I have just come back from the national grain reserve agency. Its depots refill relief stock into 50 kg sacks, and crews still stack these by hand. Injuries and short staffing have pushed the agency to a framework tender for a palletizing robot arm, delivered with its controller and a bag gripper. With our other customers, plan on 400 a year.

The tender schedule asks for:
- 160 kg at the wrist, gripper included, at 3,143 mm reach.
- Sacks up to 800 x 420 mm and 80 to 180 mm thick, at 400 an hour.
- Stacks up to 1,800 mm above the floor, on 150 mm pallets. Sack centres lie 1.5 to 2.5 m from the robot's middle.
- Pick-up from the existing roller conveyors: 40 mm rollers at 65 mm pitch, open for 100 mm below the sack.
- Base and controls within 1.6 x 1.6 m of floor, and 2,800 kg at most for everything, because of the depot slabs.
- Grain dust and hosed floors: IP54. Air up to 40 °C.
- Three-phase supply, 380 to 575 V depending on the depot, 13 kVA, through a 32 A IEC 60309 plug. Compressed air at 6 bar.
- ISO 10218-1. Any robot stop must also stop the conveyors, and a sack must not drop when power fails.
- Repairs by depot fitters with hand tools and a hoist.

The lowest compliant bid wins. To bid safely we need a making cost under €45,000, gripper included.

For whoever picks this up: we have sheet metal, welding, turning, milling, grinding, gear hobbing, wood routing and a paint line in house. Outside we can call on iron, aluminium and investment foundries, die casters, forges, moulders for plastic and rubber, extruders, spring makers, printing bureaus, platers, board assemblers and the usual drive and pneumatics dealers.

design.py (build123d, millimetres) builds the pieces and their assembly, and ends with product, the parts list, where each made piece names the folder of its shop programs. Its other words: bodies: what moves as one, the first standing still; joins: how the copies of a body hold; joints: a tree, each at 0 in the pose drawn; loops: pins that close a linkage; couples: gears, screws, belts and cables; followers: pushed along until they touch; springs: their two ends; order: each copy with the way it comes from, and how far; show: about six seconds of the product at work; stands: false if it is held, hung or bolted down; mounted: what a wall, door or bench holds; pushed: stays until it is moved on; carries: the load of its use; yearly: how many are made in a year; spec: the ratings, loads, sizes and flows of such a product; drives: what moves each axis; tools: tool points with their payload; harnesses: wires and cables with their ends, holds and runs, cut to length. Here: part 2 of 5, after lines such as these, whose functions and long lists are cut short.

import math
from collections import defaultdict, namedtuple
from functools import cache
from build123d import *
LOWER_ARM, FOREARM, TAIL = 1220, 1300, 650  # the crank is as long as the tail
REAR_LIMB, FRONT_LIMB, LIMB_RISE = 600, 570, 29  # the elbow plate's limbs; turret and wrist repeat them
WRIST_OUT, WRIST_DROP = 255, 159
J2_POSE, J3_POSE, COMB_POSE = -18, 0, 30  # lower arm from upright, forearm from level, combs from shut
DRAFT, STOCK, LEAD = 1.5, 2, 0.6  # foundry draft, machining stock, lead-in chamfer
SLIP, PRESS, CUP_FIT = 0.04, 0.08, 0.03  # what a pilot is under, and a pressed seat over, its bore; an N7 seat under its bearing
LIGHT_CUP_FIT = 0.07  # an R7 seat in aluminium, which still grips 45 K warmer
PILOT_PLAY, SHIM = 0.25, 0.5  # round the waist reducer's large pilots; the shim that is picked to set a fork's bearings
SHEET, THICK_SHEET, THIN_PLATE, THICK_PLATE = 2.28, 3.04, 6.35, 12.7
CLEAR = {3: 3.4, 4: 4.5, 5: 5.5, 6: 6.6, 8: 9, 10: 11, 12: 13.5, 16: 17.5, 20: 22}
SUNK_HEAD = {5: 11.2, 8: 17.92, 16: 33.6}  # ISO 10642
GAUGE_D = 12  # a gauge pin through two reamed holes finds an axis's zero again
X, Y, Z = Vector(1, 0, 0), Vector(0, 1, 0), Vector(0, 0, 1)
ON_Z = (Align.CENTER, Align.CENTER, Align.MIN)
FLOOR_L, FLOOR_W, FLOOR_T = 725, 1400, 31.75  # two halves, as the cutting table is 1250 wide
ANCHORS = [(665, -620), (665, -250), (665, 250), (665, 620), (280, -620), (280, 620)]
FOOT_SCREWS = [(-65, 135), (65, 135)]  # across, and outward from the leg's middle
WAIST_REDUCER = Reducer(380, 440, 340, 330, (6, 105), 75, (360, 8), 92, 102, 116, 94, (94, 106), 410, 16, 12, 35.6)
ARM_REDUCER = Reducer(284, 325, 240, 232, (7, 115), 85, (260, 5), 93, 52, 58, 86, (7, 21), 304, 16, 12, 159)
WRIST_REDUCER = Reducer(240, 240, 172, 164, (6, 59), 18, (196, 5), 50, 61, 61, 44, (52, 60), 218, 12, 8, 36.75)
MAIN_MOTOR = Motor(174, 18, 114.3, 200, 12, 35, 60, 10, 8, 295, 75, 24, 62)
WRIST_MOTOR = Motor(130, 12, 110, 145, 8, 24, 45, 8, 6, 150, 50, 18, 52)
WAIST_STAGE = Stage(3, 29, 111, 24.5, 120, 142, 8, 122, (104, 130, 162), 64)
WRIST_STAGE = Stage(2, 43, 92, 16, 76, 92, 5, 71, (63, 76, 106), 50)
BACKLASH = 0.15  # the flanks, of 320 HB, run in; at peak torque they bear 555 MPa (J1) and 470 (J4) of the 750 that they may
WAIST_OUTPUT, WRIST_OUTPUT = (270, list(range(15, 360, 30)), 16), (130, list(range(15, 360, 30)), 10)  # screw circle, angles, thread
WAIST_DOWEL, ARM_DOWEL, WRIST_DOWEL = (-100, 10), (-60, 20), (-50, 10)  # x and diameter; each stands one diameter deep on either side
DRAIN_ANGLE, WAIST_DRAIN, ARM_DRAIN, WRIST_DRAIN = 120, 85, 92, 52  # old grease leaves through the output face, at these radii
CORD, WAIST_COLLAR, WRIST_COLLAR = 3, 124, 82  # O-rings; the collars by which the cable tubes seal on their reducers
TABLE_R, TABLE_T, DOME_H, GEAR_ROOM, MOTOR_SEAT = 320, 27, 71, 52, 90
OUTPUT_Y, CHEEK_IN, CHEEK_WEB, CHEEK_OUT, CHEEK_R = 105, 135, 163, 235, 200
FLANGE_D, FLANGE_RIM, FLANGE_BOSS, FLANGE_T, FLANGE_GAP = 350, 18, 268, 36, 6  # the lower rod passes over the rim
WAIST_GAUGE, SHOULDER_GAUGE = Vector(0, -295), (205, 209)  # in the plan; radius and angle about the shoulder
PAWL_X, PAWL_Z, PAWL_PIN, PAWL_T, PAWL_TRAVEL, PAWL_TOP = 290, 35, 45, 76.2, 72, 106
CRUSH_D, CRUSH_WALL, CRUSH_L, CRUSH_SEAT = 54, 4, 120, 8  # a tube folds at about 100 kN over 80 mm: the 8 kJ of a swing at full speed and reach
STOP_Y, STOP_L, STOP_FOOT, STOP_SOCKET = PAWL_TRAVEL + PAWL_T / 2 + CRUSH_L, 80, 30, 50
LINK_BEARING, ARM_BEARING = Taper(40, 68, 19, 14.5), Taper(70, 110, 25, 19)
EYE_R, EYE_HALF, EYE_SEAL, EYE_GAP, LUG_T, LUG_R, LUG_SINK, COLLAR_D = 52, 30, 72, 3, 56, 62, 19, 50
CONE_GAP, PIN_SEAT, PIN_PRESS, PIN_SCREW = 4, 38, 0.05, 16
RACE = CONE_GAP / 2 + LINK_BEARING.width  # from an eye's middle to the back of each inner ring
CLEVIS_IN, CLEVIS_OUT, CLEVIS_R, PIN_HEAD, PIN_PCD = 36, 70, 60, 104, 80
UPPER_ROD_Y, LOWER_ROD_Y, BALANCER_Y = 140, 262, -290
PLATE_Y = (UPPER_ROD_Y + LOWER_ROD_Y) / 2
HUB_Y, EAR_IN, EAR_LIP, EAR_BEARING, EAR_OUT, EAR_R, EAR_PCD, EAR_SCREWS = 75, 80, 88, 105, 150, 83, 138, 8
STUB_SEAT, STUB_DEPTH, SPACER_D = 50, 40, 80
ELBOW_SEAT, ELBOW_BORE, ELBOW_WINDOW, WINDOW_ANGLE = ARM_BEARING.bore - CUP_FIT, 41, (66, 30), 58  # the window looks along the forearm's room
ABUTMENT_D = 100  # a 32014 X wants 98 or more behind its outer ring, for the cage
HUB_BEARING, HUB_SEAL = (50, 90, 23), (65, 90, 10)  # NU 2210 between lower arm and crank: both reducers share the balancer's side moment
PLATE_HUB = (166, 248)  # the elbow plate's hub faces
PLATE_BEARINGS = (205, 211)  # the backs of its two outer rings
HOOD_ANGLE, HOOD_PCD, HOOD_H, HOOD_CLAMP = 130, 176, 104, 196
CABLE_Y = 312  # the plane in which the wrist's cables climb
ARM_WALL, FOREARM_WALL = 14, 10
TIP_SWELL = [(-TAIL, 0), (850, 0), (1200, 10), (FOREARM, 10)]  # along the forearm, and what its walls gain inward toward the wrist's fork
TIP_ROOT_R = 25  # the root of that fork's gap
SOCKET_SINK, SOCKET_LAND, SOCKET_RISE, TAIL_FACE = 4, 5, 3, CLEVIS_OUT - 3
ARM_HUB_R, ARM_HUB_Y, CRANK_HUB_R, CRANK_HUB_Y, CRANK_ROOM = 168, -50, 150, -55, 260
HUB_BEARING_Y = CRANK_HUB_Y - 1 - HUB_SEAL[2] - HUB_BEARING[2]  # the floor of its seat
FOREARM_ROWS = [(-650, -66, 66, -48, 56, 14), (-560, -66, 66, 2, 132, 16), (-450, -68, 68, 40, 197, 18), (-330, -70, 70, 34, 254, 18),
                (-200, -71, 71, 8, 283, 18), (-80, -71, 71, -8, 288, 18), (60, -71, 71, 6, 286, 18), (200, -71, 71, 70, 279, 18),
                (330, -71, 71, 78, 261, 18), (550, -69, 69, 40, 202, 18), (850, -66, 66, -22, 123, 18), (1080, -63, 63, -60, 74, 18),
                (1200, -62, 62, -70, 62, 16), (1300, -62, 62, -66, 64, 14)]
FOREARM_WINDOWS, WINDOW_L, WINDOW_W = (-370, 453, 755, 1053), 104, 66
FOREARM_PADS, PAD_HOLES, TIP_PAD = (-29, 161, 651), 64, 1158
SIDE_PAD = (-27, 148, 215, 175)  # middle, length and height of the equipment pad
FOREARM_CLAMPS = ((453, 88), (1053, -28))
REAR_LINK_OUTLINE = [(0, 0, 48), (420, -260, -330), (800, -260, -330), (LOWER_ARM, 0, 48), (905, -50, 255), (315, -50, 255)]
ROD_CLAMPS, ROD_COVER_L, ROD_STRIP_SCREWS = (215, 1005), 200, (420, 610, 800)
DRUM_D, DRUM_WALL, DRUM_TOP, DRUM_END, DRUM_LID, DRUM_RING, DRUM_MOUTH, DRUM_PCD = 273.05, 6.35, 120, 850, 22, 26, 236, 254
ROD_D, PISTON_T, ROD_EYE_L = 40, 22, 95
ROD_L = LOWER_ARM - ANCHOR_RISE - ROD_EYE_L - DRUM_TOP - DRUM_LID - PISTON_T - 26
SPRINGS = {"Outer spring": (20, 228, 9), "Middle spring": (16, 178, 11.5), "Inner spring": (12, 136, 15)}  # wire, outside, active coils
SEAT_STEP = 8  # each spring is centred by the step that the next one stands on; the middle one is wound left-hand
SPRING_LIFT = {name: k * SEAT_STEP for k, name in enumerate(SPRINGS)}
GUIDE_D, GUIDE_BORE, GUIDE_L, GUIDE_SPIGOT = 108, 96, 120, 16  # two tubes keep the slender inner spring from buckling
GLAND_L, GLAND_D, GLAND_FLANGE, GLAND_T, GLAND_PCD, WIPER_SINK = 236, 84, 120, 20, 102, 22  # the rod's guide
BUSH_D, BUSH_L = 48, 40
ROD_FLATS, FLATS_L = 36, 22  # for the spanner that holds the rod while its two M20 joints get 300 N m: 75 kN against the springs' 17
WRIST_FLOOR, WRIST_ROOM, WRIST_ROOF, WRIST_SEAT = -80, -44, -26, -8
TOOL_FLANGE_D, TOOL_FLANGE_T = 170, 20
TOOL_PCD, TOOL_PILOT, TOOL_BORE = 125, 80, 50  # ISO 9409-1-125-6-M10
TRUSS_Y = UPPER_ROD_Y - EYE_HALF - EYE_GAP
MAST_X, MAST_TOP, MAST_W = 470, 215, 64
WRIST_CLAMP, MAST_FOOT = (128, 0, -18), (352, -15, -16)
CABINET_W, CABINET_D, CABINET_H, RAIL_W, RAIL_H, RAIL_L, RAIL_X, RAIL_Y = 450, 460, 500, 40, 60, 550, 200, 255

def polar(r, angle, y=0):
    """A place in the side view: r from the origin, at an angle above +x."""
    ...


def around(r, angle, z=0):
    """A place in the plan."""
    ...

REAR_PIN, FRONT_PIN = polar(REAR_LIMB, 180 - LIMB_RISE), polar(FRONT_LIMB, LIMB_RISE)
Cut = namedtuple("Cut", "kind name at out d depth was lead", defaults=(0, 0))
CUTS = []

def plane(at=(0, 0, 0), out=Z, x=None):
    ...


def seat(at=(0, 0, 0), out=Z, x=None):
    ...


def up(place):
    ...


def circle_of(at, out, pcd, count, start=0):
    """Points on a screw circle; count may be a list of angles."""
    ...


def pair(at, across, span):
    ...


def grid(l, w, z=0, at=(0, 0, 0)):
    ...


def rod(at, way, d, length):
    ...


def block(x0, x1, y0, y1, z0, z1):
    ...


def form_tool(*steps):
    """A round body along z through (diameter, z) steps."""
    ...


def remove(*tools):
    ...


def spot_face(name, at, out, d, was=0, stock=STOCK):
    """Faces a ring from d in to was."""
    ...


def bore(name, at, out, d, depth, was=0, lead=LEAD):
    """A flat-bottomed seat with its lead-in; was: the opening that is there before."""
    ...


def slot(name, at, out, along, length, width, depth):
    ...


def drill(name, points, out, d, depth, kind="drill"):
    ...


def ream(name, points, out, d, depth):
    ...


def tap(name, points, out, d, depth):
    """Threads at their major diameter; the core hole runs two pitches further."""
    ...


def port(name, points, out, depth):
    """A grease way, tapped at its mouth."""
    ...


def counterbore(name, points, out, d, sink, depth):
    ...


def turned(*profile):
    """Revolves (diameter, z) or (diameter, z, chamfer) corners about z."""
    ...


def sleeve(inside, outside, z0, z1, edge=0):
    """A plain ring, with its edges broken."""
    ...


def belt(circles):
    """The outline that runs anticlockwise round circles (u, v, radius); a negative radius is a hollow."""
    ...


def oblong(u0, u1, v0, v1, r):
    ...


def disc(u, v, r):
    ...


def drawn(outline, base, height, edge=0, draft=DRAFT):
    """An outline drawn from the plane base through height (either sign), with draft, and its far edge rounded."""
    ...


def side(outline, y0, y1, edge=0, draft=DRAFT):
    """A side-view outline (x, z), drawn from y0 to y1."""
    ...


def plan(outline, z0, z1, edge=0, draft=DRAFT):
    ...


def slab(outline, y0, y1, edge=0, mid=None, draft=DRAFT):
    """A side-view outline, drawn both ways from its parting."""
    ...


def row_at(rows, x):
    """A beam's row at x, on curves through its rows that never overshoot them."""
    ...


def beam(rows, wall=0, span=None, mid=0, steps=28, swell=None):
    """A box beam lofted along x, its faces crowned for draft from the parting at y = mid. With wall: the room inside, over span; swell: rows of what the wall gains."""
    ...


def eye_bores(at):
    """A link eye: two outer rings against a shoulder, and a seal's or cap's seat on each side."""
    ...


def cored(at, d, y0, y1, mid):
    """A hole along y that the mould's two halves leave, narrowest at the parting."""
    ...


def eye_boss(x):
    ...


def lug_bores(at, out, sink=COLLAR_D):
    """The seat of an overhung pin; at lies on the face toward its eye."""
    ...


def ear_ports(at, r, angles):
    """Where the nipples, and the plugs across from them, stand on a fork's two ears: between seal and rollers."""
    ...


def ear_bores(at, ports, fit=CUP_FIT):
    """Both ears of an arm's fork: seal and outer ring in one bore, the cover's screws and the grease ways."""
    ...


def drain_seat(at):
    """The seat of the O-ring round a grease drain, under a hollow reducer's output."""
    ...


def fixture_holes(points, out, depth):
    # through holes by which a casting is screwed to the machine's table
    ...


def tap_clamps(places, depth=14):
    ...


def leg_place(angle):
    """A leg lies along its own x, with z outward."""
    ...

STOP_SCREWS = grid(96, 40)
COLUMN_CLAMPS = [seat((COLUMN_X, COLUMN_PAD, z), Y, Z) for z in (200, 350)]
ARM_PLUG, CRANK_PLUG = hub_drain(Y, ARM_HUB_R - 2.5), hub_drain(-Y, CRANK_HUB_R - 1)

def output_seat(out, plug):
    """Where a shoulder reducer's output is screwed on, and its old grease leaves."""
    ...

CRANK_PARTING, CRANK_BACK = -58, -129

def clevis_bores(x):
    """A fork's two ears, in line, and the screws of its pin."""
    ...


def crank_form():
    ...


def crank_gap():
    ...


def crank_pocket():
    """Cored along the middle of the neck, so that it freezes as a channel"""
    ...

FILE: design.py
def make_crank():
    with BuildPart() as crank:
        add(crank_form())
        remove(crank_gap(), crank_pocket())
        output_seat(-Y, CRANK_PLUG)
        clevis_bores(TAIL)
        bore("hub bearing seat", Y * CRANK_HUB_Y, Y, HUB_BEARING[1], CRANK_HUB_Y - HUB_BEARING_Y)
        bore("inner ring room", Y * HUB_BEARING_Y, Y, HUB_BEARING[1] - 10, 2, lead=0)
        ream("gauge hole", [polar(SHOULDER_GAUGE[0], SHOULDER_GAUGE[1] - 180 - J3_POSE, CRANK_BACK)], -Y, GAUGE_D, 14)
        fixture_holes([(-132, -OUTPUT_Y - 5, 0), (432, -87, 48)], -Y, 60)
    return crank.part


# ================================================================ forearm
def forearm_top(x):
    """The plane that touches the forearm's back at x."""
    rise = row_at(FOREARM_ROWS, x + 0.5)[4] - row_at(FOREARM_ROWS, x - 0.5)[4]
    return plane((x, 0, row_at(FOREARM_ROWS, x)[4]), (-rise, 0, 1))


TIP_PAD_Z = round(forearm_top(TIP_PAD).origin.Z) + 5


@cache
def forearm_form():
    x, z, l, h = SIDE_PAD
    with BuildPart() as form:
        add(beam(FOREARM_ROWS, steps=39))
        for at, r in ((0, 82), (FOREARM, 72)):
            add(slab(disc(at, 0, r), -HUB_Y, HUB_Y, 3))
        add(slab(disc(-TAIL, 0, CLEVIS_R + 2), -CLEVIS_OUT, TAIL_FACE, 3, 0))
        add(side(oblong(x - l / 2, x + l / 2, z - h / 2 + 25, z + h / 2, 14), -66, -HUB_Y + 1, 1.5, 10))
        add(side(oblong(178, 208, 105, 235, 12), -66, -HUB_Y + 1, 1.5, 10))
        for at in FOREARM_PADS:
            add(slab(oblong(at - 16, at + 16, forearm_top(at).origin.Z - 9, forearm_top(at).origin.Z + 6, 4), -46, 46, 2.5))
        add(slab(oblong(TIP_PAD - 24, TIP_PAD + 24, TIP_PAD_Z - 11, TIP_PAD_Z, 4), -32, 32, 2.5))
    return form.part


@cache
def forearm_prints():
    """The tail's and the tip's gaps and the four windows, where the core comes out."""
    tail = slab(belt([(-760, -110, 10), (-510, -110, 10), (-535, 30, 20), (-620, 170, 10), (-760, 170, 10)]), -CLEVIS_IN, CLEVIS_IN)
    tip = slab(belt([(1271, -110, 30), (1400, -110, 30), (1400, 110, 30), (1220, 110, 30)]), -32, 32, TIP_ROOT_R)
    window = belt([(-WINDOW_L / 2 + 30, 0, 30), (-WINDOW_L / 2 + 26, 24 - WINDOW_W / 2, 24), (WINDOW_L / 2 - 26, 24 - WINDOW_W / 2, 24),
                   (WINDOW_L / 2 - 30, 0, 30), (WINDOW_L / 2 - 26, WINDOW_W / 2 - 24, 24), (-WINDOW_L / 2 + 26, WINDOW_W / 2 - 24, 24)])
    return [tail, tip, *(drawn(window, forearm_top(x).offset(-30), 90, 0, 0) for x in FOREARM_WINDOWS)]


@cache
def forearm_room():
    with BuildPart() as room:
        add(beam(FOREARM_ROWS, FOREARM_WALL, (-505, 1262), steps=36, swell=TIP_SWELL))
        for s in (1, -1):
            remove(side(disc(0, 0, 62), s * 80, s * (HUB_Y - STUB_DEPTH), 5))
        add(slab(belt([(0, 0, 58), (68, 105, 40), (-56, 80, 46)]), -HUB_Y + STUB_DEPTH + 1, HUB_Y - STUB_DEPTH - 1, 6))
        for x, z in FOREARM_CLAMPS:
            remove(side(oblong(x - 18, x + 18, z - 60, z, 4), -80, 80, draft=0))
        add(forearm_prints())
    return room.part


FOREARM_SEATS = {0: (ELBOW_SEAT, HUB_Y, (Y, -Y)), FOREARM: (STUB_SEAT, HUB_Y, (Y, -Y)), -TAIL: (COLLAR_D, TAIL_FACE, (Y,))}  # bore, cast face, sides with a socket


def socket_cone(bore_d, face, beyond=0, inside=0):
    """Diameter and height of the inner and the outer edge of a socket's 118 degree cone, or of what stands on it."""
    return [(bore_d + 2 * r, face - SOCKET_SINK - SOCKET_RISE * (1 - r / SOCKET_LAND)) for r in (inside, SOCKET_LAND + beyond)]


def make_forearm():
    x, z, l, h = SIDE_PAD
    with BuildPart() as arm:
        add(forearm_form())
        remove(forearm_room())
        for at, (d, face, sides) in FOREARM_SEATS.items():
            remove(rod((at, -100, 0), Y, d, 200), *(seat(X * at, out) * form_tool(*socket_cone(d, face, 1), (d + 2 * SOCKET_LAND + 2, face + 2)) for out in sides))
        tap("pin screws", circle_of((-TAIL, TAIL_FACE, 0), Y, PIN_PCD, 4, 45), Y, 8, 19)
        tap("equipment pad", [(x + a * (l / 2 - 18), -HUB_Y + 1, z + 12 + b * (h / 2 - 28)) for a in (-1, 1) for b in (-1, 1)], -Y, 10, 18)
        tap("top pads", [p for at in FOREARM_PADS for p in pair(forearm_top(at).origin + Z * 5.2, Y, PAD_HOLES)], Z, 8, 20)
        tap("tip pad", grid(28, 40, TIP_PAD_Z - 0.5, (TIP_PAD, 0, 0)), Z, 6, 18)
        tap("hose bracket", [(193, -HUB_Y + 1, at) for at in (125, 170, 215)], -Y, 8, 18)
        tap_clamps([seat((at, 0, top)) for at, top in FOREARM_CLAMPS], 12)
    return arm.part


# ================================================================ rear link, rods and elbow plate
@cache
def rear_link_casting():
    with BuildPart() as link:
        add(slab(belt(REAR_LINK_OUTLINE), -27, 27, 5))
        half = [(105, 62, 12), (420, -260, -344), (588, 96, 12), (588, 179, 12), (315, -50, 241)]
        for outline in (half, [(LOWER_ARM - u, v, r) for u, v, r in reversed(half)]):
            remove(side(belt(outline), 28, 8, 5, 5), side(belt(outline), -28, -8, 5, 5))
        for x in (0, LOWER_ARM):
            add(eye_boss(x))
            remove(*cored(X * x, 60, -40, 40, 0))
    return link.part


def make_rear_link():
    with BuildPart() as link:
        add(rear_link_casting())
        fixture_holes([(x, 8, 125) for x in (300, LOWER_ARM - 300)], Y, 20)
        for x in (0, LOWER_ARM):
            eye_bores(X * x)
    return link.part


@cache
def upper_rod_casting():
    with BuildPart() as link:
        add(slab(oblong(0, FOREARM, -21, 21, 12), -17, 17, 7))
        for x in (0, FOREARM):
            add(eye_boss(x))
            remove(*cored(X * x, 60, -40, 40, 0))
    return link.part


def make_upper_rod():
    with BuildPart() as link:
        add(upper_rod_casting())
        fixture_holes([(x, 17, 0) for x in (100, FOREARM - 100)], Y, 38)
        for x in (0, FOREARM):
            eye_bores(X * x)
    return link.part


ROD_BACK = 22  # the rim of the lower rod's cable groove
ROD_CLAMP_SEATS = [seat((x, CABLE_Y - LOWER_ROD_Y - 20, 0), Y, X) for x in ROD_CLAMPS]
STRIP_SCREWS = [Vector(x, ROD_BACK, z) for x in ROD_STRIP_SCREWS for z in (-22, 22)]


@cache
def lower_rod_casting():
    with BuildPart() as link:
        add(slab(oblong(0, LOWER_ARM, -30, 30, 12), -20, ROD_BACK, 2.5, 0))
        remove(side(oblong(ROD_CLAMPS[0] + 45, ROD_CLAMPS[1] - 45, -15, 15, 12), ROD_BACK + 1, -8, 6, 2))  # cable groove
        for x in ROD_CLAMPS:
            add(side(oblong(x - 17, x + 17, -27, 27, 5), 10, CABLE_Y - LOWER_ROD_Y - 20))
        for x in (0, LOWER_ARM):
            add(eye_boss(x))
            remove(*cored(X * x, 60, -40, 40, 0))
    return link.part


def make_lower_rod():
    with BuildPart() as link:
        add(lower_rod_casting())
        fixture_holes([(x, ROD_BACK, 0) for x in (100, LOWER_ARM - 100)], Y, 46)
        for x in (0, LOWER_ARM):
            eye_bores(X * x)
        tap_clamps(ROD_CLAMP_SEATS)
        tap("groove strip", STRIP_SCREWS, Y, 5, 11)
    return link.part


HOOD_SEAT = seat(Y * PLATE_HUB[1], Y, polar(1, HOOD_ANGLE))
HOOD_SCREWS = circle_of((0, 0, 0), Z, HOOD_PCD, [60, 120, 240, 300])


@cache
def elbow_plate_casting():
    front, rear = (FRONT_PIN.X, FRONT_PIN.Z), (REAR_PIN.X, REAR_PIN.Z)
    with BuildPart() as plate:
        add(slab(belt([(0, 0, 114), (*front, LUG_R - 3), (0, 270, -130), (*rear, LUG_R - 3)]), PLATE_Y - 25, PLATE_Y + 25, 5))
        for length, angle in ((FRONT_LIMB, LIMB_RISE), (REAR_LIMB, 180 - LIMB_RISE)):
            corners = [polar(u, angle) + polar(v, angle + 90) for u, v in ((135, -70), (length - 85, -36), (length - 85, 36), (150, 70))]
            pocket = belt([(p.X, p.Z, 14) for p in corners])
            remove(side(pocket, PLATE_Y - 26, PLATE_Y - 1, 5, 5))
        for at in (front, rear):
            add(slab(disc(*at, LUG_R), PLATE_Y - LUG_T / 2 - STOCK, PLATE_Y + LUG_T / 2 + STOCK, 3))
        add(slab(disc(0, 0, 102), PLATE_HUB[0] - STOCK, PLATE_HUB[1] + STOCK, 3, PLATE_Y))
        remove(*cored((0, 0, 0), 100, PLATE_HUB[0] - 5, PLATE_HUB[1] + 5, PLATE_Y))
    return plate.part


def make_elbow_plate():
    with BuildPart() as plate:
        add(elbow_plate_casting())
        fixture_holes([pin * 0.35 + Y * (PLATE_Y + 25) for pin in (FRONT_PIN, REAR_PIN)], Y, 30)
        for y, back, out in zip(PLATE_HUB, PLATE_BEARINGS, (-Y, Y)):
            spot_face("hub face", Y * y, out, 208, 90)
            bore("plate bearing seat", Y * y, out, ARM_BEARING.od - LIGHT_CUP_FIT, abs(y - back), 98)
        lug_bores(REAR_PIN + Y * (PLATE_Y + LUG_T / 2), Y)
        lug_bores(FRONT_PIN + Y * (PLATE_Y - LUG_T / 2), -Y, EYE_SEAL)
        tap("hood screws", [(HOOD_SEAT * Pos(p)).position for p in HOOD_SCREWS], Y, 6, 15)
    return plate.part


HOOD_CLAMP_SEAT = seat((HOOD_CLAMP, 0, CABLE_Y - PLATE_HUB[1] - 20), Z, X)


@cache
def hood_form():
    with BuildPart() as form:
        add(plan(belt([(0, 0, 100), (132, -50, 24), (HOOD_CLAMP + 8, -26, 12), (HOOD_CLAMP + 8, 26, 12), (132, 50, 24)]), -STOCK, 8, 2))
        add(plan(oblong(-68, 150, -66, 66, 24), 7, HOOD_H, 10, 3) - Pos(-68, 0, 45) * Rot(0, -42, 0) * block(-50, 200, -90, 90, 0, 90))
        add(plan(oblong(HOOD_CLAMP - 17, HOOD_CLAMP + 17, -31, 31, 6), 7, HOOD_CLAMP_SEAT.position.Z))
    return form.part


@cache
def hood_room():
    with BuildPart() as room:
        add(plan(oblong(-62, 144, -60, 60, 19), -STOCK, HOOD_H - 6, 6, 3) - Pos(-68, 0, 37) * Rot(0, -42, 0) * block(-50, 200, -90, 90, 0, 90))
    return room.part


def make_elbow_hood():
    with BuildPart() as hood:
        add(hood_form())
        remove(hood_room(), block(-200, 300, -200, 200, -9, 0))
        bore("cable entry", (152, 0, CABLE_Y - PLATE_HUB[1]), X, 40, 18, lead=0)
        drill("screws", [p + Z * 8 for p in HOOD_SCREWS], Z, CLEAR[6], 12)
        tap_clamps([HOOD_CLAMP_SEAT])
    return hood.part


# ================================================================ wrist housing
WRIST_AXIS = X * WRIST_OUT
WRIST_PINION = WRIST_AXIS - Y * WRIST_STAGE.module * (WRIST_STAGE.pinion + WRIST_STAGE.wheel) / 2
WRIST_CASE_ANGLES = [270 + 360 * k / WRIST_REDUCER.screws for k in range(1, WRIST_REDUCER.screws)]
MAST_SCREWS = pair(MAST_FOOT, Y, 40)
WRIST_PORTS = [WRIST_AXIS + around(72, a, WRIST_ROOF) for a in (115, 205)]  # nipple and vent
PIVOT_PORTS = ear_ports((0, 0, 0), EAR_R - 0.3, (100, 230))
WRIST_GAUGE_D, WRIST_GAUGE_Z = 6, (WRIST_FLOOR + 32, TOOL_FLANGE_T / 2)  # a gauge with two pins, in housing and tool flange, finds J4's zero


@cache
def wrist_casting():
    x, z = FRONT_PIN.X, FRONT_PIN.Z
    with BuildPart() as wrist:
        # gear case with the motor's pad
        add(plan(belt([(112, -92, 14), (WRIST_OUT, WRIST_PINION.Y, 80), (WRIST_OUT, 0, 127), (112, 92, 14)]), WRIST_FLOOR + 2, WRIST_ROOF, 6))
        add(plan(disc(WRIST_OUT, 0, 122), WRIST_FLOOR + 3, WRIST_FLOOR - STOCK))
        add(plan(oblong(WRIST_OUT - 68, WRIST_OUT + 68, WRIST_PINION.Y - 68, WRIST_PINION.Y + 68, 18), WRIST_FLOOR + 4, WRIST_SEAT + STOCK))
        for at in (WRIST_CLAMP, MAST_FOOT):
            add(plan(oblong(at[0] - 18, at[0] + 18, at[1] - 34, at[1] + 34, 8), WRIST_ROOF - 4, at[2]))
        # left wall: a truss that rises to the upper rod's pin
        add(side(belt([(0, 0, 70), (365, -66, 10), (x, z, LUG_R - 8), (70, 190, -120)]), EAR_IN + 1, TRUSS_Y - 8))
        for window in ([(178, 62, 10), (275, 62, 10), (275, 122, 10)], [(372, 62, 10), (405, 62, 10), (462, 196, 10), (440, 212, 10), (372, 172, 10)]):
            remove(side(belt(window), TRUSS_Y, EAR_IN - 2, draft=0))
        for a, b, y in (((60, -69), (368, -69), 124), ((70, 36), (418, 36), 122), ((368, -69), (462, 105), 123),
                        ((440, 65), (x + 36, z - 30), TRUSS_Y - 1), ((105, 66), (x - 30, z + 34), TRUSS_Y - 2)):
            add(side(belt([(*a, 8), (*b, 8)]), EAR_IN + 2, y, 3))
        for at, top in ((112, 36), (180, 36), (250, 36), (322, 165)):
            add(side(belt([(at, -66, 6), (at, top, 6)]), EAR_IN + 3, 118, 3))
        add(slab(disc(x, z, LUG_R - 4), TRUSS_Y - LUG_T - STOCK, TRUSS_Y + STOCK, 4))
        add(drawn(oblong(-11, 11, -13, 13, 6), plane((368, 30, -45), (x - 353, 46, z + 15)), 335, 0, 0))  # front strut
        # right wall and both ears
        add(side(belt([(0, 0, 70), (185, -66, 10), (185, -22, 10)]), -EAR_IN - 1, -EAR_IN - 36, 6))
        for s in (1, -1):
            add(side(disc(0, 0, EAR_R), s * EAR_IN, s * (EAR_OUT + STOCK), 3, 1))
        remove(rod(-Y * 200, Y, 98, 400), plan(disc(WRIST_OUT, 0, 94), WRIST_FLOOR - STOCK, WRIST_ROOM - STOCK, 3), rod(WRIST_AXIS - Z * 100, Z, 66, 100))
        remove(rod(WRIST_PINION + Z * (WRIST_SEAT - 63), Z, 90, 70))
    return wrist.part


def make_wrist_housing():
    floor, top = WRIST_AXIS + Z * WRIST_FLOOR, WRIST_PINION + Z * WRIST_SEAT
    with BuildPart() as wrist:
        add(wrist_casting())
        fixture_holes([(116, 58, WRIST_ROOF), (112, -58, WRIST_ROOF), (170, -140, WRIST_ROOF)], Z, 56)
        spot_face("reducer face", floor, -Z, 248, 170)
        bore("gear room", floor, -Z, WRIST_REDUCER.pilot[0], WRIST_ROOM - WRIST_FLOOR - STOCK - 3, 176)
        bore("gear room roof", floor + Z * (WRIST_ROOM - WRIST_FLOOR - STOCK - 3), -Z, WRIST_REDUCER.pilot[0] - 2, STOCK + 3, 60, 0)
        bore("tube seal seat", WRIST_AXIS + Z * WRIST_ROOM, -Z, 80, 8, 62)
        tap("reducer screws", circle_of(floor, Z, WRIST_REDUCER.pcd, WRIST_CASE_ANGLES), -Z, WRIST_REDUCER.screw, 22)
        spot_face("motor face", top, Z, 184, 80)
        bore("motor pilot", top, Z, WRIST_MOTOR.pilot, 8, 86)
        bore("pinion room", top - Z * 8, Z, 96, 55, 86, 0)
        tap("motor screws", circle_of(top, Z, WRIST_MOTOR.pcd, 4, 45), Z, WRIST_MOTOR.screw, 21)
        ear_bores((0, 0, 0), PIVOT_PORTS, LIGHT_CUP_FIT)
        lug_bores(FRONT_PIN + Y * TRUSS_Y, Y)
        tap_clamps([seat(WRIST_CLAMP)])
        tap("service bracket", MAST_SCREWS, Z, 8, 18)
        port("grease ways", WRIST_PORTS, Z, 22)
        ream("gauge hole", [WRIST_AXIS + Vector(126.2, 0, WRIST_GAUGE_Z[0])], X, WRIST_GAUGE_D, 10)
    return wrist.part


# ================================================================ floor plate and waist stop
def make_floor_plate():
    with BuildPart() as plate:
        with BuildSketch():
            Rectangle(FLOOR_L, FLOOR_W, align=(Align.MIN, Align.CENTER))
        extrude(amount=FLOOR_T)
        drill("anchors", [(x, y, FLOOR_T) for x, y in ANCHORS], Z, CLEAR[20], FLOOR_T + 2)
        tap("feet", [(leg_place(a) * Pos(0, t, r)).position for a in (45, 315) for t, r in FOOT_SCREWS], Z, 20, FLOOR_T + 5)
        tap("cabinet rails", pair((RAIL_X, 0, FLOOR_T), Y, 2 * RAIL_Y), Z, 8, 23)
    return plate.part


@cache
def stop_housing_casting():
    half = STOP_L / 2
    with BuildPart() as housing:
        add(plan(oblong(-66, 66, 1 - half, half, 10), -STOCK, STOP_FOOT, 3))
        add(plan(oblong(-34, 34, -half - STOCK, half - 1, 6), -STOCK, PAWL_Z + 32, 3, 1))
    return housing.part


def make_stop_housing():
    """Holds one end of the pawl's pin, and backs a crush tube."""
    mouth = Vector(0, -STOP_L / 2, PAWL_Z)
    with BuildPart() as housing:
        add(stop_housing_casting())
        spot_face("sole", (0, 0, 0), -Z, 158)
        spot_face("front", mouth, -Y, 100)
        bore("tube seat", mouth, -Y, CRUSH_D + 0.3, CRUSH_SEAT)
        bore("pin socket", mouth + Y * CRUSH_SEAT, -Y, PAWL_PIN + 0.2, STOP_SOCKET - CRUSH_SEAT, lead=0)
        drill("screws", [p + Z * STOP_FOOT for p in STOP_SCREWS], Z, CLEAR[16], STOP_FOOT + 3)
    return housing.part


def make_stop_pawl():
    """The turret's dog slides it along its pin, so that the waist has its full turn before a crush tube is met. Its sole keeps it upright over the deck."""
    sole, top = 1.5 - PAWL_Z, PAWL_TOP - PAWL_Z
    with BuildPart() as pawl:
        extrude(belt([(-32, sole + 4, 4), (32, sole + 4, 4), (32, 24, 4), (11, top - 4, 4), (-32, top - 4, 4)]), PAWL_T)
        bore("slide bore", Z * PAWL_T, Z, PAWL_PIN + 0.5, PAWL_T + 0.5, 24)
    return pawl.part


PAWL_PIN_L = 2 * (STOP_Y + STOP_SOCKET) - 0.2


def make_pawl_pin():
    with BuildPart() as pin:
        Cylinder(PAWL_PIN / 2, PAWL_PIN_L)
    return pin.part


def make_crush_tube():
    """It is renewed after an overrun."""
    return make_ring(CRUSH_D - 2 * CRUSH_WALL, CRUSH_D, CRUSH_L + CRUSH_SEAT, 0)


# ================================================================ pivots
STUD_TIP = EYE_HALF + EYE_GAP + LUG_T - LUG_SINK  # where the washer lies
SLEEVE_L, WASHER_T = 30, 12


def make_stud_pin():
    """Its tip is pressed into the lug, and its end screw clamps head, cones and spacers solid against the lug's face."""
    lug, tip = EYE_HALF + EYE_GAP, PIN_SEAT + PIN_PRESS
    with BuildPart() as pin:
        turned((0, -RACE - 10), (COLLAR_D, -RACE - 10, LEAD), (COLLAR_D, -RACE), (LINK_BEARING.bore - 0.02, -RACE), (LINK_BEARING.bore - 0.02, lug - 5), (tip, lug - 1),
               (tip, STUD_TIP - 1, 1), (0, STUD_TIP - 1))
        tap("end screw", [Z * (STUD_TIP - 1)], Z, PIN_SCREW, 32)
    return pin.part


def make_fork_pin():
    tip = -RACE - SLEEVE_L + 1
    with BuildPart() as pin:
        turned((0, tip), (LINK_BEARING.bore - 0.02, tip, 1), (LINK_BEARING.bore - 0.02, RACE), (COLLAR_D - 0.02, RACE, 1), (COLLAR_D - 0.02, CLEVIS_OUT),
               (PIN_HEAD, CLEVIS_OUT), (PIN_HEAD, CLEVIS_OUT + 14, 1), (0, CLEVIS_OUT + 14))
        tap("end screw", [Z * tip], -Z, PIN_SCREW, 32)
        counterbore("head screws", circle_of(Z * (CLEVIS_OUT + 14), Z, PIN_PCD, 4, 45), Z, 8, 8, 16)
    return pin.part


def make_ring(inside, outside, length, edge=LEAD):
    with BuildPart() as ring:
        sleeve(inside, outside, 0, length, edge)
    return ring.part


def make_eye_spacer():
    return make_ring(LINK_BEARING.bore, COLLAR_D, EYE_HALF + EYE_GAP - RACE)


def make_fork_sleeve():
    return make_ring(LINK_BEARING.bore, COLLAR_D - 0.02, SLEEVE_L)


def make_pin_washer():
    head, hole = SUNK_HEAD[PIN_SCREW], CLEAR[PIN_SCREW]
    with BuildPart() as washer:
        turned((hole, 0), (COLLAR_D - 2, 0, LEAD), (COLLAR_D - 2, WASHER_T, LEAD), (head, WASHER_T), (hole, WASHER_T - (head - hole) / 2))
    return washer.part


def make_cone_spacer():
    """It is picked by length to suit its pair of bearings, so that they keep 0.03 of preload however hard they are clamped."""
    return make_ring(LINK_BEARING.bore + 0.1, 47, CONE_GAP, 0)


def make_plate_cone_spacer():
    return make_ring(ARM_BEARING.bore + 0.1, SPACER_D - 1, PLATE_BEARINGS[1] - PLATE_BEARINGS[0], 0)


def make_hub_pin():
    """Pressed into the lower arm, it runs in the crank's hub."""
    root, shoulder, end = -ARM_HUB_Y, -HUB_BEARING_Y - HUB_BEARING[2], -HUB_BEARING_Y
    with BuildPart() as pin:
        turned((0, root - STUB_DEPTH), (STUB_SEAT + PRESS, root - STUB_DEPTH, 1), (STUB_SEAT + PRESS, root), (HUB_SEAL[0], root), (HUB_SEAL[0], shoulder, 1),
               (HUB_BEARING[0] + 0.02, shoulder), (HUB_BEARING[0] + 0.02, end, 1), (0, end))
        tap("puller thread", [Z * end], Z, 16, 28)
    return pin.part


def make_shaft_washer(motor=MAIN_MOTOR):
    return make_ring(CLEAR[motor.tap], motor.shaft + 12, 4, 0)


def make_wrist_shaft_washer():
    return make_shaft_washer(WRIST_MOTOR)


def make_pivot_cap():
    with BuildPart() as cap:
        turned((64, -8), (EYE_SEAL + PRESS, -8, 1), (EYE_SEAL + PRESS, 0), (88, 0), (88, 6, 1), (0, 6), (0, 4), (64, 4))
    return cap.part


CONE_END = EAR_BEARING + ARM_BEARING.width


def make_stub_shaft():
    """The wrist's bearing presses on its collar, so that it can't walk out of the forearm."""
    root, cone, collar = HUB_Y - STUB_DEPTH - 2, socket_cone(STUB_SEAT, HUB_Y, inside=PRESS / 2), EAR_IN - 1
    with BuildPart() as shaft:
        turned((0, root), (STUB_SEAT + PRESS, root, 1), *cone, (cone[1][0], collar), (SPACER_D, collar, LEAD), (SPACER_D, EAR_BEARING, 1), (ARM_BEARING.bore, EAR_BEARING),
               (ARM_BEARING.bore, CONE_END, 1), (0, CONE_END))
        tap("puller thread", [Z * CONE_END], Z, 16, 28)
    return shaft.part


RETAINER_Y, RETAINER_T, RETAINER_PCD, END_PLATE_T = PLATE_BEARINGS[1] + ARM_BEARING.width, 14, 56, 10
ELBOW_SPAN = (1 - CONE_END, RETAINER_Y + 5)  # 1 short of end plate and retainer, whose screws clamp cones, spacers and forearm into one stack with 80 kN


def make_elbow_shaft():
    """One tube through both ears, the forearm and the elbow plate: 65 MPa under the rear link's 73 kN. The wrist's cables pass along it and leave by its window."""
    (l, w), r = ELBOW_WINDOW, ARM_BEARING.bore / 2
    with BuildPart() as shaft:
        sleeve(ELBOW_BORE, 2 * r, *ELBOW_SPAN)  # the sockets and the rings' own chamfers lead it in
        slot("cable window", X * r, X, Z, l, w, r - 12)
        for z, out in zip(ELBOW_SPAN, (-Z, Z)):
            tap("end screws", circle_of(Z * z, Z, RETAINER_PCD, 6), out, 6, 15)
    return shaft.part


def make_shaft_retainer():
    with BuildPart() as ring:
        turned((ARM_BEARING.bore + 0.1, 0, LEAD), (SPACER_D, 0, LEAD), (SPACER_D, RETAINER_T, 1), (ELBOW_BORE, RETAINER_T, 1), (ELBOW_BORE, 6), (ARM_BEARING.bore + 0.1, 6))
        drill("screws", circle_of(Z * RETAINER_T, Z, RETAINER_PCD, 6), Z, CLEAR[6], 10)
    return ring.part


def make_shaft_end_plate():
    """It also keeps the right bearing's grease out of the shaft."""
    with BuildPart() as plate:
        turned((0, -5), (ELBOW_BORE - 0.6, -5, 1), (ELBOW_BORE - 0.6, 0), (SPACER_D, 0, LEAD), (SPACER_D, END_PLATE_T, 1), (0, END_PLATE_T))
        drill("screws", circle_of(Z * END_PLATE_T, Z, RETAINER_PCD, 6), Z, CLEAR[6], END_PLATE_T + 2)
    return plate.part


def make_socket_ring(bore_d, face, top):
    cone = socket_cone(bore_d, face, inside=1)
    with BuildPart() as ring:
        turned((round(bore_d) + 0.1, cone[0][1]), *cone, (cone[1][0], top, LEAD), (round(bore_d) + 0.1, top, LEAD))
    return ring.part


def make_ear_spacer():
    return make_socket_ring(ELBOW_SEAT, HUB_Y, EAR_BEARING)


def make_tail_pin_ring():
    return make_socket_ring(COLLAR_D, TAIL_FACE, CLEVIS_OUT)


def make_plate_spacer():
    return make_ring(ARM_BEARING.bore + 0.1, SPACER_D, PLATE_BEARINGS[0] - EAR_BEARING - 2 * ARM_BEARING.width)


COVER_D, COVER_T = 162, 15
SPIGOT_D, SPIGOT_L = ARM_BEARING.od - 0.2, EAR_OUT - EAR_BEARING - ARM_BEARING.width - SHIM
SPIGOT = ((ABUTMENT_D, -SPIGOT_L), (SPIGOT_D, -SPIGOT_L, 1), (SPIGOT_D, 0), (COVER_D, 0), (COVER_D, COVER_T, 1.5))  # presses on the outer ring
COVER_SCREWS = circle_of(Z * COVER_T, Z, EAR_PCD, EAR_SCREWS, 22.5)
TRUNNION_EYE = -BALANCER_Y - EAR_OUT


def make_wrist_cap():
    with BuildPart() as cap:
        turned(*SPIGOT, (0, COVER_T), (0, 0), (ABUTMENT_D, 0))
        counterbore("screws", COVER_SCREWS, Z, 10, 10, COVER_T + 2)
    return cap.part


def make_elbow_cover():
    with BuildPart() as cover:
        turned(*SPIGOT, (ABUTMENT_D, COVER_T, LEAD))
        counterbore("screws", COVER_SCREWS, Z, 10, 10, COVER_T + 2)
    return cover.part


def make_trunnion():
    """The right elbow cover, drawn out into the balancer's upper pin."""
    end = TRUNNION_EYE + RACE - 1  # the washer clamps the cones on their spacer
    with BuildPart() as pin:
        turned(*SPIGOT, (112, COVER_T), (112, 28, 2), (84, 28), (62, 88), (62, 102, 1), (COLLAR_D, 102), (COLLAR_D, TRUNNION_EYE - RACE, 1),
               (LINK_BEARING.bore - 0.02, TRUNNION_EYE - RACE), (LINK_BEARING.bore - 0.02, end, 1), (0, end), (0, -2), (ABUTMENT_D, -2))
        drill("screws", COVER_SCREWS, Z, CLEAR[10], COVER_T + 2)
        tap("end screw", [Z * end], Z, PIN_SCREW, 32)
    return pin.part


# ================================================================ balancer, along z from the elbow axis
EYE_SOCKET, EYE_PORT = 8, seat(X * -EYE_R, -X)
CAP_Z = DRUM_END - DRUM_LID
# To hang the balancer or take it off, two M12x80 screws in place of the head's plugs jack the piston out and hold the springs' 4 kN off the pins.
JACK_HOLES = pair((0, -72, DRUM_TOP), X, 36)
GLAND_SCREWS, GLAND_PORT = circle_of(Z * DRUM_END, Z, GLAND_PCD, 4, 45), seat((0, -35, DRUM_END))
BUSH_Z = (DRUM_END - GLAND_L, DRUM_END - WIPER_SINK - 8 - BUSH_L)
GLAND_PLUG = seat((0, 0.5 - GLAND_D / 2, BUSH_Z[1] - 7), -Y)


@cache
def balancer_eye_casting():
    with BuildPart() as eye:
        add(slab(belt([(10, 0, 42), (ROD_EYE_L - 2, -27, 4), (ROD_EYE_L - 2, 27, 4)]), -29, 29, 3))
        add(eye_boss(0))
        remove(*cored((0, 0, 0), 60, -40, 40, 0))
    return eye.part


def make_balancer_eye():
    with BuildPart() as eye:
        add(balancer_eye_casting())
        eye_bores((0, 0, 0))
        spot_face("end", X * ROD_EYE_L, X, 100)
        bore("rod socket", X * ROD_EYE_L, X, ROD_D, EYE_SOCKET)
        tap("rod thread", [X * (ROD_EYE_L - EYE_SOCKET)], X, 20, 32)
        port("grease way", [EYE_PORT.position], -X, 13)
        drill("grease hole", [EYE_PORT.position], -X, 3, 26)
    return eye.part

def make_drum_head():
    inner = DRUM_TOP + DRUM_LID
    with BuildPart() as head:
        turned((CLEAR[20], ROD_EYE_L - EYE_SOCKET + 0.5), (ROD_D - SLIP, ROD_EYE_L - EYE_SOCKET + 0.5, LEAD), (ROD_D - SLIP, ROD_EYE_L), (70, ROD_EYE_L, 1), (76, DRUM_TOP),
               (DRUM_D, DRUM_TOP, 3), (DRUM_D, inner - 10), (260, inner - 10), (260, inner, 1), (34, inner), (34, inner - 20), (CLEAR[20], inner - 20))
        tap("jacking screws", JACK_HOLES, -Z, 12, DRUM_LID + 4)
    return head.part


DRUM_SPAN = (DRUM_TOP + DRUM_LID - 10, CAP_Z - DRUM_RING)


def make_drum():
    with BuildPart() as drum:
        sleeve(DRUM_D - 2 * DRUM_WALL, DRUM_D, *DRUM_SPAN)
    return drum.part


def make_drum_ring():
    with BuildPart() as ring:
        turned((DRUM_MOUTH, DRUM_SPAN[1] - 8), (260, DRUM_SPAN[1] - 8, 1), (260, DRUM_SPAN[1]), (DRUM_D, DRUM_SPAN[1]), (DRUM_D, CAP_Z), (DRUM_MOUTH, CAP_Z, 1))
        tap("cap screws", circle_of(Z * CAP_Z, Z, DRUM_PCD, 12), Z, 8, 22)
    return ring.part


def spring_seats(z, way):
    """The stair of seats on piston and cap, from the outer spring's inward to the guide's spigot."""
    bores = [outside - 2 * wire - 2 for wire, outside, _ in SPRINGS.values()][:-1]
    corners = [corner for k, d in enumerate(bores) for corner in ((d, z + way * k * SEAT_STEP), (d, z + way * (k + 1) * SEAT_STEP, 2))]
    top = z + way * len(bores) * SEAT_STEP
    return [*corners, (GUIDE_BORE + PRESS, top), (GUIDE_BORE + PRESS, top + way * GUIDE_SPIGOT, 1)]


def make_spring_guide():
    with BuildPart() as guide:
        turned((GUIDE_BORE, 0, LEAD), (GUIDE_D, 0), (GUIDE_D, GUIDE_L - 16), (GUIDE_D - 6, GUIDE_L), (GUIDE_BORE + 1, GUIDE_L),
               (GUIDE_BORE + 1, GUIDE_SPIGOT + 4), (GUIDE_BORE, GUIDE_SPIGOT + 2))
    return guide.part


def make_drum_cap():
    stair = spring_seats(CAP_Z - 4, -1)[::-1]
    with BuildPart() as cap:
        turned((GLAND_D, stair[0][1], LEAD), *stair, (DRUM_MOUTH - 0.1, CAP_Z - 4, LEAD), (DRUM_MOUTH - 0.1, CAP_Z), (DRUM_D, CAP_Z), (DRUM_D, DRUM_END, 2),
               (GLAND_FLANGE + 1, DRUM_END, LEAD), (GLAND_FLANGE + 1, DRUM_END - GLAND_T), (GLAND_D, DRUM_END - GLAND_T, 1))
        tap("guide screws", [p - Z * GLAND_T for p in GLAND_SCREWS], Z, 8, 13)
        drill("screws", circle_of(Z * DRUM_END, Z, DRUM_PCD, 12), Z, CLEAR[8], DRUM_LID + 2)
    return cap.part


def make_rod_guide():
    """Two bushes with a grease room between them take the balancer's own weight: 310 N m give 1.2 MPa at 0.6 m/s.
    With the piston jacked and the eye off, it draws out of the cap, and the springs stay shut in."""
    (top, low), back, wiper = BUSH_Z, DRUM_END - GLAND_T, SEALS["Rod wiper"][1]
    with BuildPart() as guide:
        turned((BUSH_D, top, 1), (62, top, 2), (62, low - 32), (GLAND_D - SLIP, low - 16), (GLAND_D - SLIP, back), (GLAND_FLANGE, back, LEAD), (GLAND_FLANGE, DRUM_END, 1),
               (wiper, DRUM_END, 1), (wiper, low + BUSH_L), (BUSH_D, low + BUSH_L, 1), (BUSH_D, low), (BUSH_D - 3, low), (BUSH_D - 3, top + BUSH_L), (BUSH_D, top + BUSH_L))
        drill("screws", GLAND_SCREWS, Z, CLEAR[8], GLAND_T + 2)
        port("grease way", [GLAND_PORT.position], Z, DRUM_END - GLAND_PLUG.position.Z)
        port("cross way", [GLAND_PLUG.position], -Y, 23)
    return guide.part


def make_rod_bush():
    # the press closes it by 0.07 and the rod's chrome takes 0.04: 0.07 is left to run on
    return make_ring(ROD_D + 0.18, BUSH_D + PRESS, BUSH_L)


def make_balancer_rod():
    with BuildPart() as bar:
        Cylinder(ROD_D / 2, ROD_L + EYE_SOCKET, align=ON_Z)
        tap("piston screw", [(0, 0, 0)], -Z, 20, 34)
        tap("eye stud", [Z * (ROD_L + EYE_SOCKET)], Z, 20, 34)
        for out in (X, -X):  # they stay 8 short of the wiper
            slot("spanner flat", out * ROD_D / 2 + Z * (ROD_L - 2 - FLATS_L / 2), out, Y, 2 * FLATS_L + 6, FLATS_L, (ROD_D - ROD_FLATS) / 2)
    return bar.part


def make_piston():
    stair = spring_seats(0, 1)
    with BuildPart() as piston:
        turned((CLEAR[20], -PISTON_T), (DRUM_MOUTH - 2, -PISTON_T, 2), (DRUM_MOUTH - 2, 0, 1), *stair, (ROD_D + 0.1, stair[-1][1], LEAD), (ROD_D + 0.1, 0), (CLEAR[20], 0))
    return piston.part


def make_spring(name):
    wire, outside, _ = SPRINGS[name]
    return make_ring(outside - 2 * wire, outside, SPRING_FITTED - 2 * SPRING_LIFT[name], 0)


def make_outer_spring():
    return make_spring("Outer spring")


def make_middle_spring():
    return make_spring("Middle spring")


def make_inner_spring():
    return make_spring("Inner spring")


# ================================================================ gears, tubes and flanges
def teeth(module, count):
    """A spur gear's outline, 20 degrees, with a tooth on +x."""
    pitch = module * count / 2
    base, tip, root = pitch * math.cos(math.radians(20)), pitch + module, pitch - 1.25 * module
    involute = lambda r: math.tan(math.acos(base / r)) - math.acos(base / r) if r > base else 0
    half = lambda r: math.degrees((math.pi * module / 2 - BACKLASH) / (2 * pitch) + involute(pitch) - involute(r))
    edges, low = [], max(root, base)
    for k in range(count):
        a, b = 360 * k / count, 360 * (k + 1) / count
        edges += [Edge.make_three_point_arc(*(around(r, a - half(r)) for r in (low, pitch, tip))), Edge.make_line(around(tip, a - half(tip)), around(tip, a + half(tip))),
                  Edge.make_three_point_arc(*(around(r, a + half(r)) for r in (tip, pitch, low))), Edge.make_line(around(root, a + half(low)), around(root, b - half(low)))]
        if low > root:
            edges += [Edge.make_line(around(low, c), around(root, c)) for c in (a + half(low), b - half(low))]
    return Face(Wire(edges))


def make_centre_gear(stage):
    with BuildPart() as gear:
        Cylinder(stage.module * (stage.wheel + 4) / 2, stage.width, align=ON_Z)
        bore("pilot", Z * stage.width, Z, stage.bore, stage.width + 0.5, stage.bore - 8, 0)
        counterbore("screws", circle_of(Z * stage.width, Z, stage.pcd, 8), Z, stage.screw, stage.screw + 0.5, stage.width + 2)
        extrude(teeth(stage.module, stage.wheel), stage.width, Z, mode=Mode.INTERSECT)
    return gear.part


def make_waist_gear():
    return make_centre_gear(WAIST_STAGE)


def make_wrist_gear():
    return make_centre_gear(WRIST_STAGE)


SHOULDER_L, KEY_RISE = 12, 3  # a motor's shaft shoulder, and its key above the shaft


def make_pinion(stage, motor):
    face, recess = stage.width + 4, stage.hub + SHOULDER_L - motor.reach - 1
    tip, hub = stage.module * (stage.pinion + 2), motor.shaft + 21
    with BuildPart() as pinion:
        turned((motor.shaft + 14, 0), (tip, 0), (tip, face), (hub, face), (hub, stage.hub, 1), (motor.shaft, stage.hub, LEAD), (motor.shaft, recess), (motor.shaft + 14, recess))
        extrude(disc(0, 0, tip) - teeth(stage.module, stage.pinion), face, Z, mode=Mode.SUBTRACT)
        remove(block(0, motor.shaft / 2 + KEY_RISE + 0.3, -motor.key / 2, motor.key / 2, recess, stage.hub))  # keyway, DIN 6885
    return pinion.part


def make_waist_pinion():
    return make_pinion(WAIST_STAGE, MAIN_MOTOR)


def make_wrist_pinion():
    return make_pinion(WRIST_STAGE, WRIST_MOTOR)


def make_waist_tube():
    top = WAIST_REDUCER.case[1] + DOME_H - 2
    with BuildPart() as tube:
        turned((88, -30, 3), (100 + PRESS, -30, 1), (100 + PRESS, -6), (WAIST_COLLAR, -6), (WAIST_COLLAR, 0), (100, 0), (100, top, 1.5), (88, top, 3))
    return tube.part


def make_wrist_tube():
    top = WRIST_DROP - TOOL_FLANGE_T + WRIST_ROOF + 4
    with BuildPart() as tube:
        turned((TOOL_BORE, -6), (WRIST_COLLAR + PRESS, -6, LEAD), (WRIST_COLLAR + PRESS, 0), (60, 0), (60, top, 1.5), (TOOL_BORE, top, 2.5))
    return tube.part


def make_motor_flange():
    pilot, deep = ARM_REDUCER.pilot
    with BuildPart() as flange:
        add(motor_flange_casting())
        spot_face("reducer side", (0, 0, 0), -Z, FLANGE_D + 4, pilot - 20)
        bore("reducer pilot", (0, 0, 0), -Z, pilot, deep + 0.5, pilot - 12)
        spot_face("motor side", Z * FLANGE_T, Z, FLANGE_BOSS + 4, 90)
        bore("motor pilot", Z * FLANGE_T, Z, MAIN_MOTOR.pilot, 8, 96)
        counterbore("reducer screws", circle_of(Z * FLANGE_RIM, Z, ARM_REDUCER.pcd, ARM_REDUCER.screws, 11.25), Z, ARM_REDUCER.screw, ARM_REDUCER.screw, FLANGE_RIM + 3)
        tap("motor screws", circle_of(Z * FLANGE_T, Z, MAIN_MOTOR.pcd, 4, 45), Z, MAIN_MOTOR.screw, 20)  # blind: grease lies behind
        port("grease ways", FLANGE_PORTS, Z, FLANGE_T)
    return flange.part


FLANGE_PORTS = pair(Z * FLANGE_T, X, 214)  # nipple and vent


@cache
def motor_flange_casting():
    with BuildPart() as flange:
        add([plan(disc(0, 0, FLANGE_D / 2), -STOCK, FLANGE_RIM, 2), plan(disc(0, 0, FLANGE_BOSS / 2), FLANGE_RIM - 1, FLANGE_T + STOCK)])
        remove(plan(disc(0, 0, ARM_REDUCER.pilot[0] / 2 - 4), -STOCK, 7, 2), plan(disc(0, 0, 52), -STOCK, FLANGE_T + 9))
    return flange.part


TOOL_PLUG = seat(around(TOOL_FLANGE_D / 2, DRAIN_ANGLE, TOOL_FLANGE_T / 2), around(1, DRAIN_ANGLE))


def make_tool_flange():
    pcd, angles, screw = WRIST_OUTPUT
    with BuildPart() as flange:
        turned((TOOL_PILOT, 0, LEAD), (TOOL_FLANGE_D, 0, 1), (TOOL_FLANGE_D, TOOL_FLANGE_T + 4), (WRIST_REDUCER.output, TOOL_FLANGE_T + 4, LEAD), (WRIST_REDUCER.output, TOOL_FLANGE_T),
               (WRIST_COLLAR, TOOL_FLANGE_T, LEAD), (WRIST_COLLAR, TOOL_FLANGE_T - 6), (TOOL_BORE, TOOL_FLANGE_T - 6), (TOOL_BORE, 8), (TOOL_PILOT, 8))
        counterbore("reducer screws", circle_of((0, 0, 0), Z, pcd, angles), -Z, screw, 11, TOOL_FLANGE_T + 2)
        tap("tool screws", circle_of((0, 0, 0), Z, TOOL_PCD, 6, 30), -Z, 10, TOOL_FLANGE_T + 3)
        ream("dowel", [X * TOOL_PCD / 2], -Z, 10, 11)
        ream("reducer dowel", [(WRIST_DOWEL[0], 0, TOOL_FLANGE_T)], Z, WRIST_DOWEL[1], WRIST_DOWEL[1])
        ream("gauge hole", [(TOOL_FLANGE_D / 2, 0, WRIST_GAUGE_Z[1])], X, WRIST_GAUGE_D, 10)
        drill("grease way", [around(WRIST_DRAIN, DRAIN_ANGLE, TOOL_FLANGE_T)], Z, 6, 10)
        drain_seat(around(WRIST_DRAIN, DRAIN_ANGLE, TOOL_FLANGE_T))
        port("grease drain", [TOOL_PLUG.position], up(TOOL_PLUG), TOOL_FLANGE_D / 2 - WRIST_DRAIN + 4)
    return flange.part


# ================================================================ sheet metal
def folded(corners, y0, y1, t=SHEET):
    """A sheet whose middle runs through corners (x, z), with all bends along y."""
    inner, points = round(1.3 * t), [Vector(x, y0, z) for x, z in corners]
    ways = [(b - a).normalized() for a, b in zip(points, points[1:])]
    normals = [w.cross(Y) for w in ways]
    mitres = [(a + b) / (1 + a.dot(b)) for a, b in zip(normals[:1] + normals, normals + normals[-1:])]
    sides = {s: [p + m * s * t / 2 for p, m in zip(points, mitres)] for s in (1, -1)}
    section = Face(Wire.make_polygon(sides[1] + sides[-1][::-1]))
    for k in range(1, len(points) - 1):
        for s in (1, -1):
            radius = inner if s * normals[k - 1].dot(ways[k]) > 0 else inner + t
            section = section.fillet_2d(radius, [section.vertices().sort_by_distance(sides[s][k])[0]])
    CUTS.append(Cut("fold", "profile", points, Y, t, inner))
    extrude(section, y1 - y0, Y)


def pierce(points, out, d, reach=8):
    """Holes that the laser cuts in the blank."""
    remove(*[rod(Vector(p) - Vector(out) * reach, out, d, 2 * reach) for p in points])


CLAMP_H = 40
LID = CLAMP_H + SHEET / 2  # covers lie on the cable clamps and share their screws


def make_rod_cover():
    with BuildPart() as cover:
        folded([(-35, -22), (-35, LID), (35, LID), (35, -22)], -22, ROD_COVER_L - 22)
        pierce(pair(Z * LID, X, 40), Z, CLEAR[6])
    return cover.part


def make_groove_strip():
    with BuildPart() as strip:
        with BuildSketch():
            RectangleRounded(ROD_STRIP_SCREWS[-1] - ROD_STRIP_SCREWS[0] + 50, 57, 4)
            with Locations([(p.X - LOWER_ARM / 2, p.Z) for p in STRIP_SCREWS]):
                Circle(CLEAR[5] / 2, mode=Mode.SUBTRACT)
        extrude(amount=SHEET)
    return strip.part


def make_column_cover():
    heights = [place.position.Z for place in COLUMN_CLAMPS]
    with BuildPart() as cover:
        folded([(-58, -56), (-58, LID), (58, LID), (58, -56)], 45, heights[-1] + 22)
        remove(block(-65, -50, 0, 175, -70, 14))  # the cables come in from the tray
        pierce([p for z in heights for p in pair((0, z, LID), X, 40)], Z, CLEAR[6])
    return cover.part


def make_cable_tray():
    with BuildPart() as tray:
        folded([(-30, LID), (LID, LID), (LID, -40)], -170, 59)
        remove(block(-40, 16, 30, 80, 30, 50))  # the cables turn up to the column
        pierce(pair(Z * LID, X, 40), Z, CLEAR[6])
    return tray.part


BOX_Z, REGULATOR_Z, MAST_CLAMP_X = 42, 140, 418


def make_service_bracket():
    """Carries the junction box, the air regulator and the clamp of the tool's lines."""
    x, y, z = MAST_FOOT
    half = THICK_SHEET / 2
    with BuildPart() as bracket:
        folded([(x - 16, z + half), (MAST_X - half, z + half), (MAST_X - half, MAST_TOP - half), (MAST_CLAMP_X - 20, MAST_TOP - half)], y - MAST_W / 2, y + MAST_W / 2, THICK_SHEET)
        pierce(MAST_SCREWS, Z, CLEAR[8])
        pierce(pair((MAST_CLAMP_X, y, MAST_TOP), Y, 40), Z, CLEAR[6])
        for at in (BOX_Z, REGULATOR_Z):
            pierce([(MAST_X, y, at)], X, 22)
            pierce(pair((MAST_X, y, at), Y, 44), X, CLEAR[5])
    return bracket.part


# ================================================================ controller
WALL_X, WALL_Y, ROOF_Z = CABINET_W / 2 - SHEET, CABINET_D / 2 - SHEET, CABINET_H - THICK_SHEET
GASKET_T, GASKET_GAP, SILL_H, DOOR_FLANGE = 3, 2, 16, 32  # foam gaskets, free and squeezed
DOOR_Y = CABINET_D / 2 + GASKET_GAP
HOOD_X, HOOD_W, HOOD_SPAN, HOOD_DEPTH, BACK_SEAM = -60, 220, (70, 430), 40, 50
# each unit: its seat on the cabinet, length, width, height, screw pattern, thread
Unit = namedtuple("Unit", "seat l w h screws thread")
CHASSIS, CHASSIS_T = (-197, 60, -208, 222), 7.94  # three units come out over the door's sill on this plate, which frees the amplifier too
CHASSIS_Z, CHASSIS_UNITS = THICK_SHEET + CHASSIS_T, ("Transformer", "Control unit", "Power supply")
CHASSIS_SCREWS = [Vector(x, y, CHASSIS_Z) for x, y in ((-170, 212), (45, 212), (-60, 20), (45, 20))]
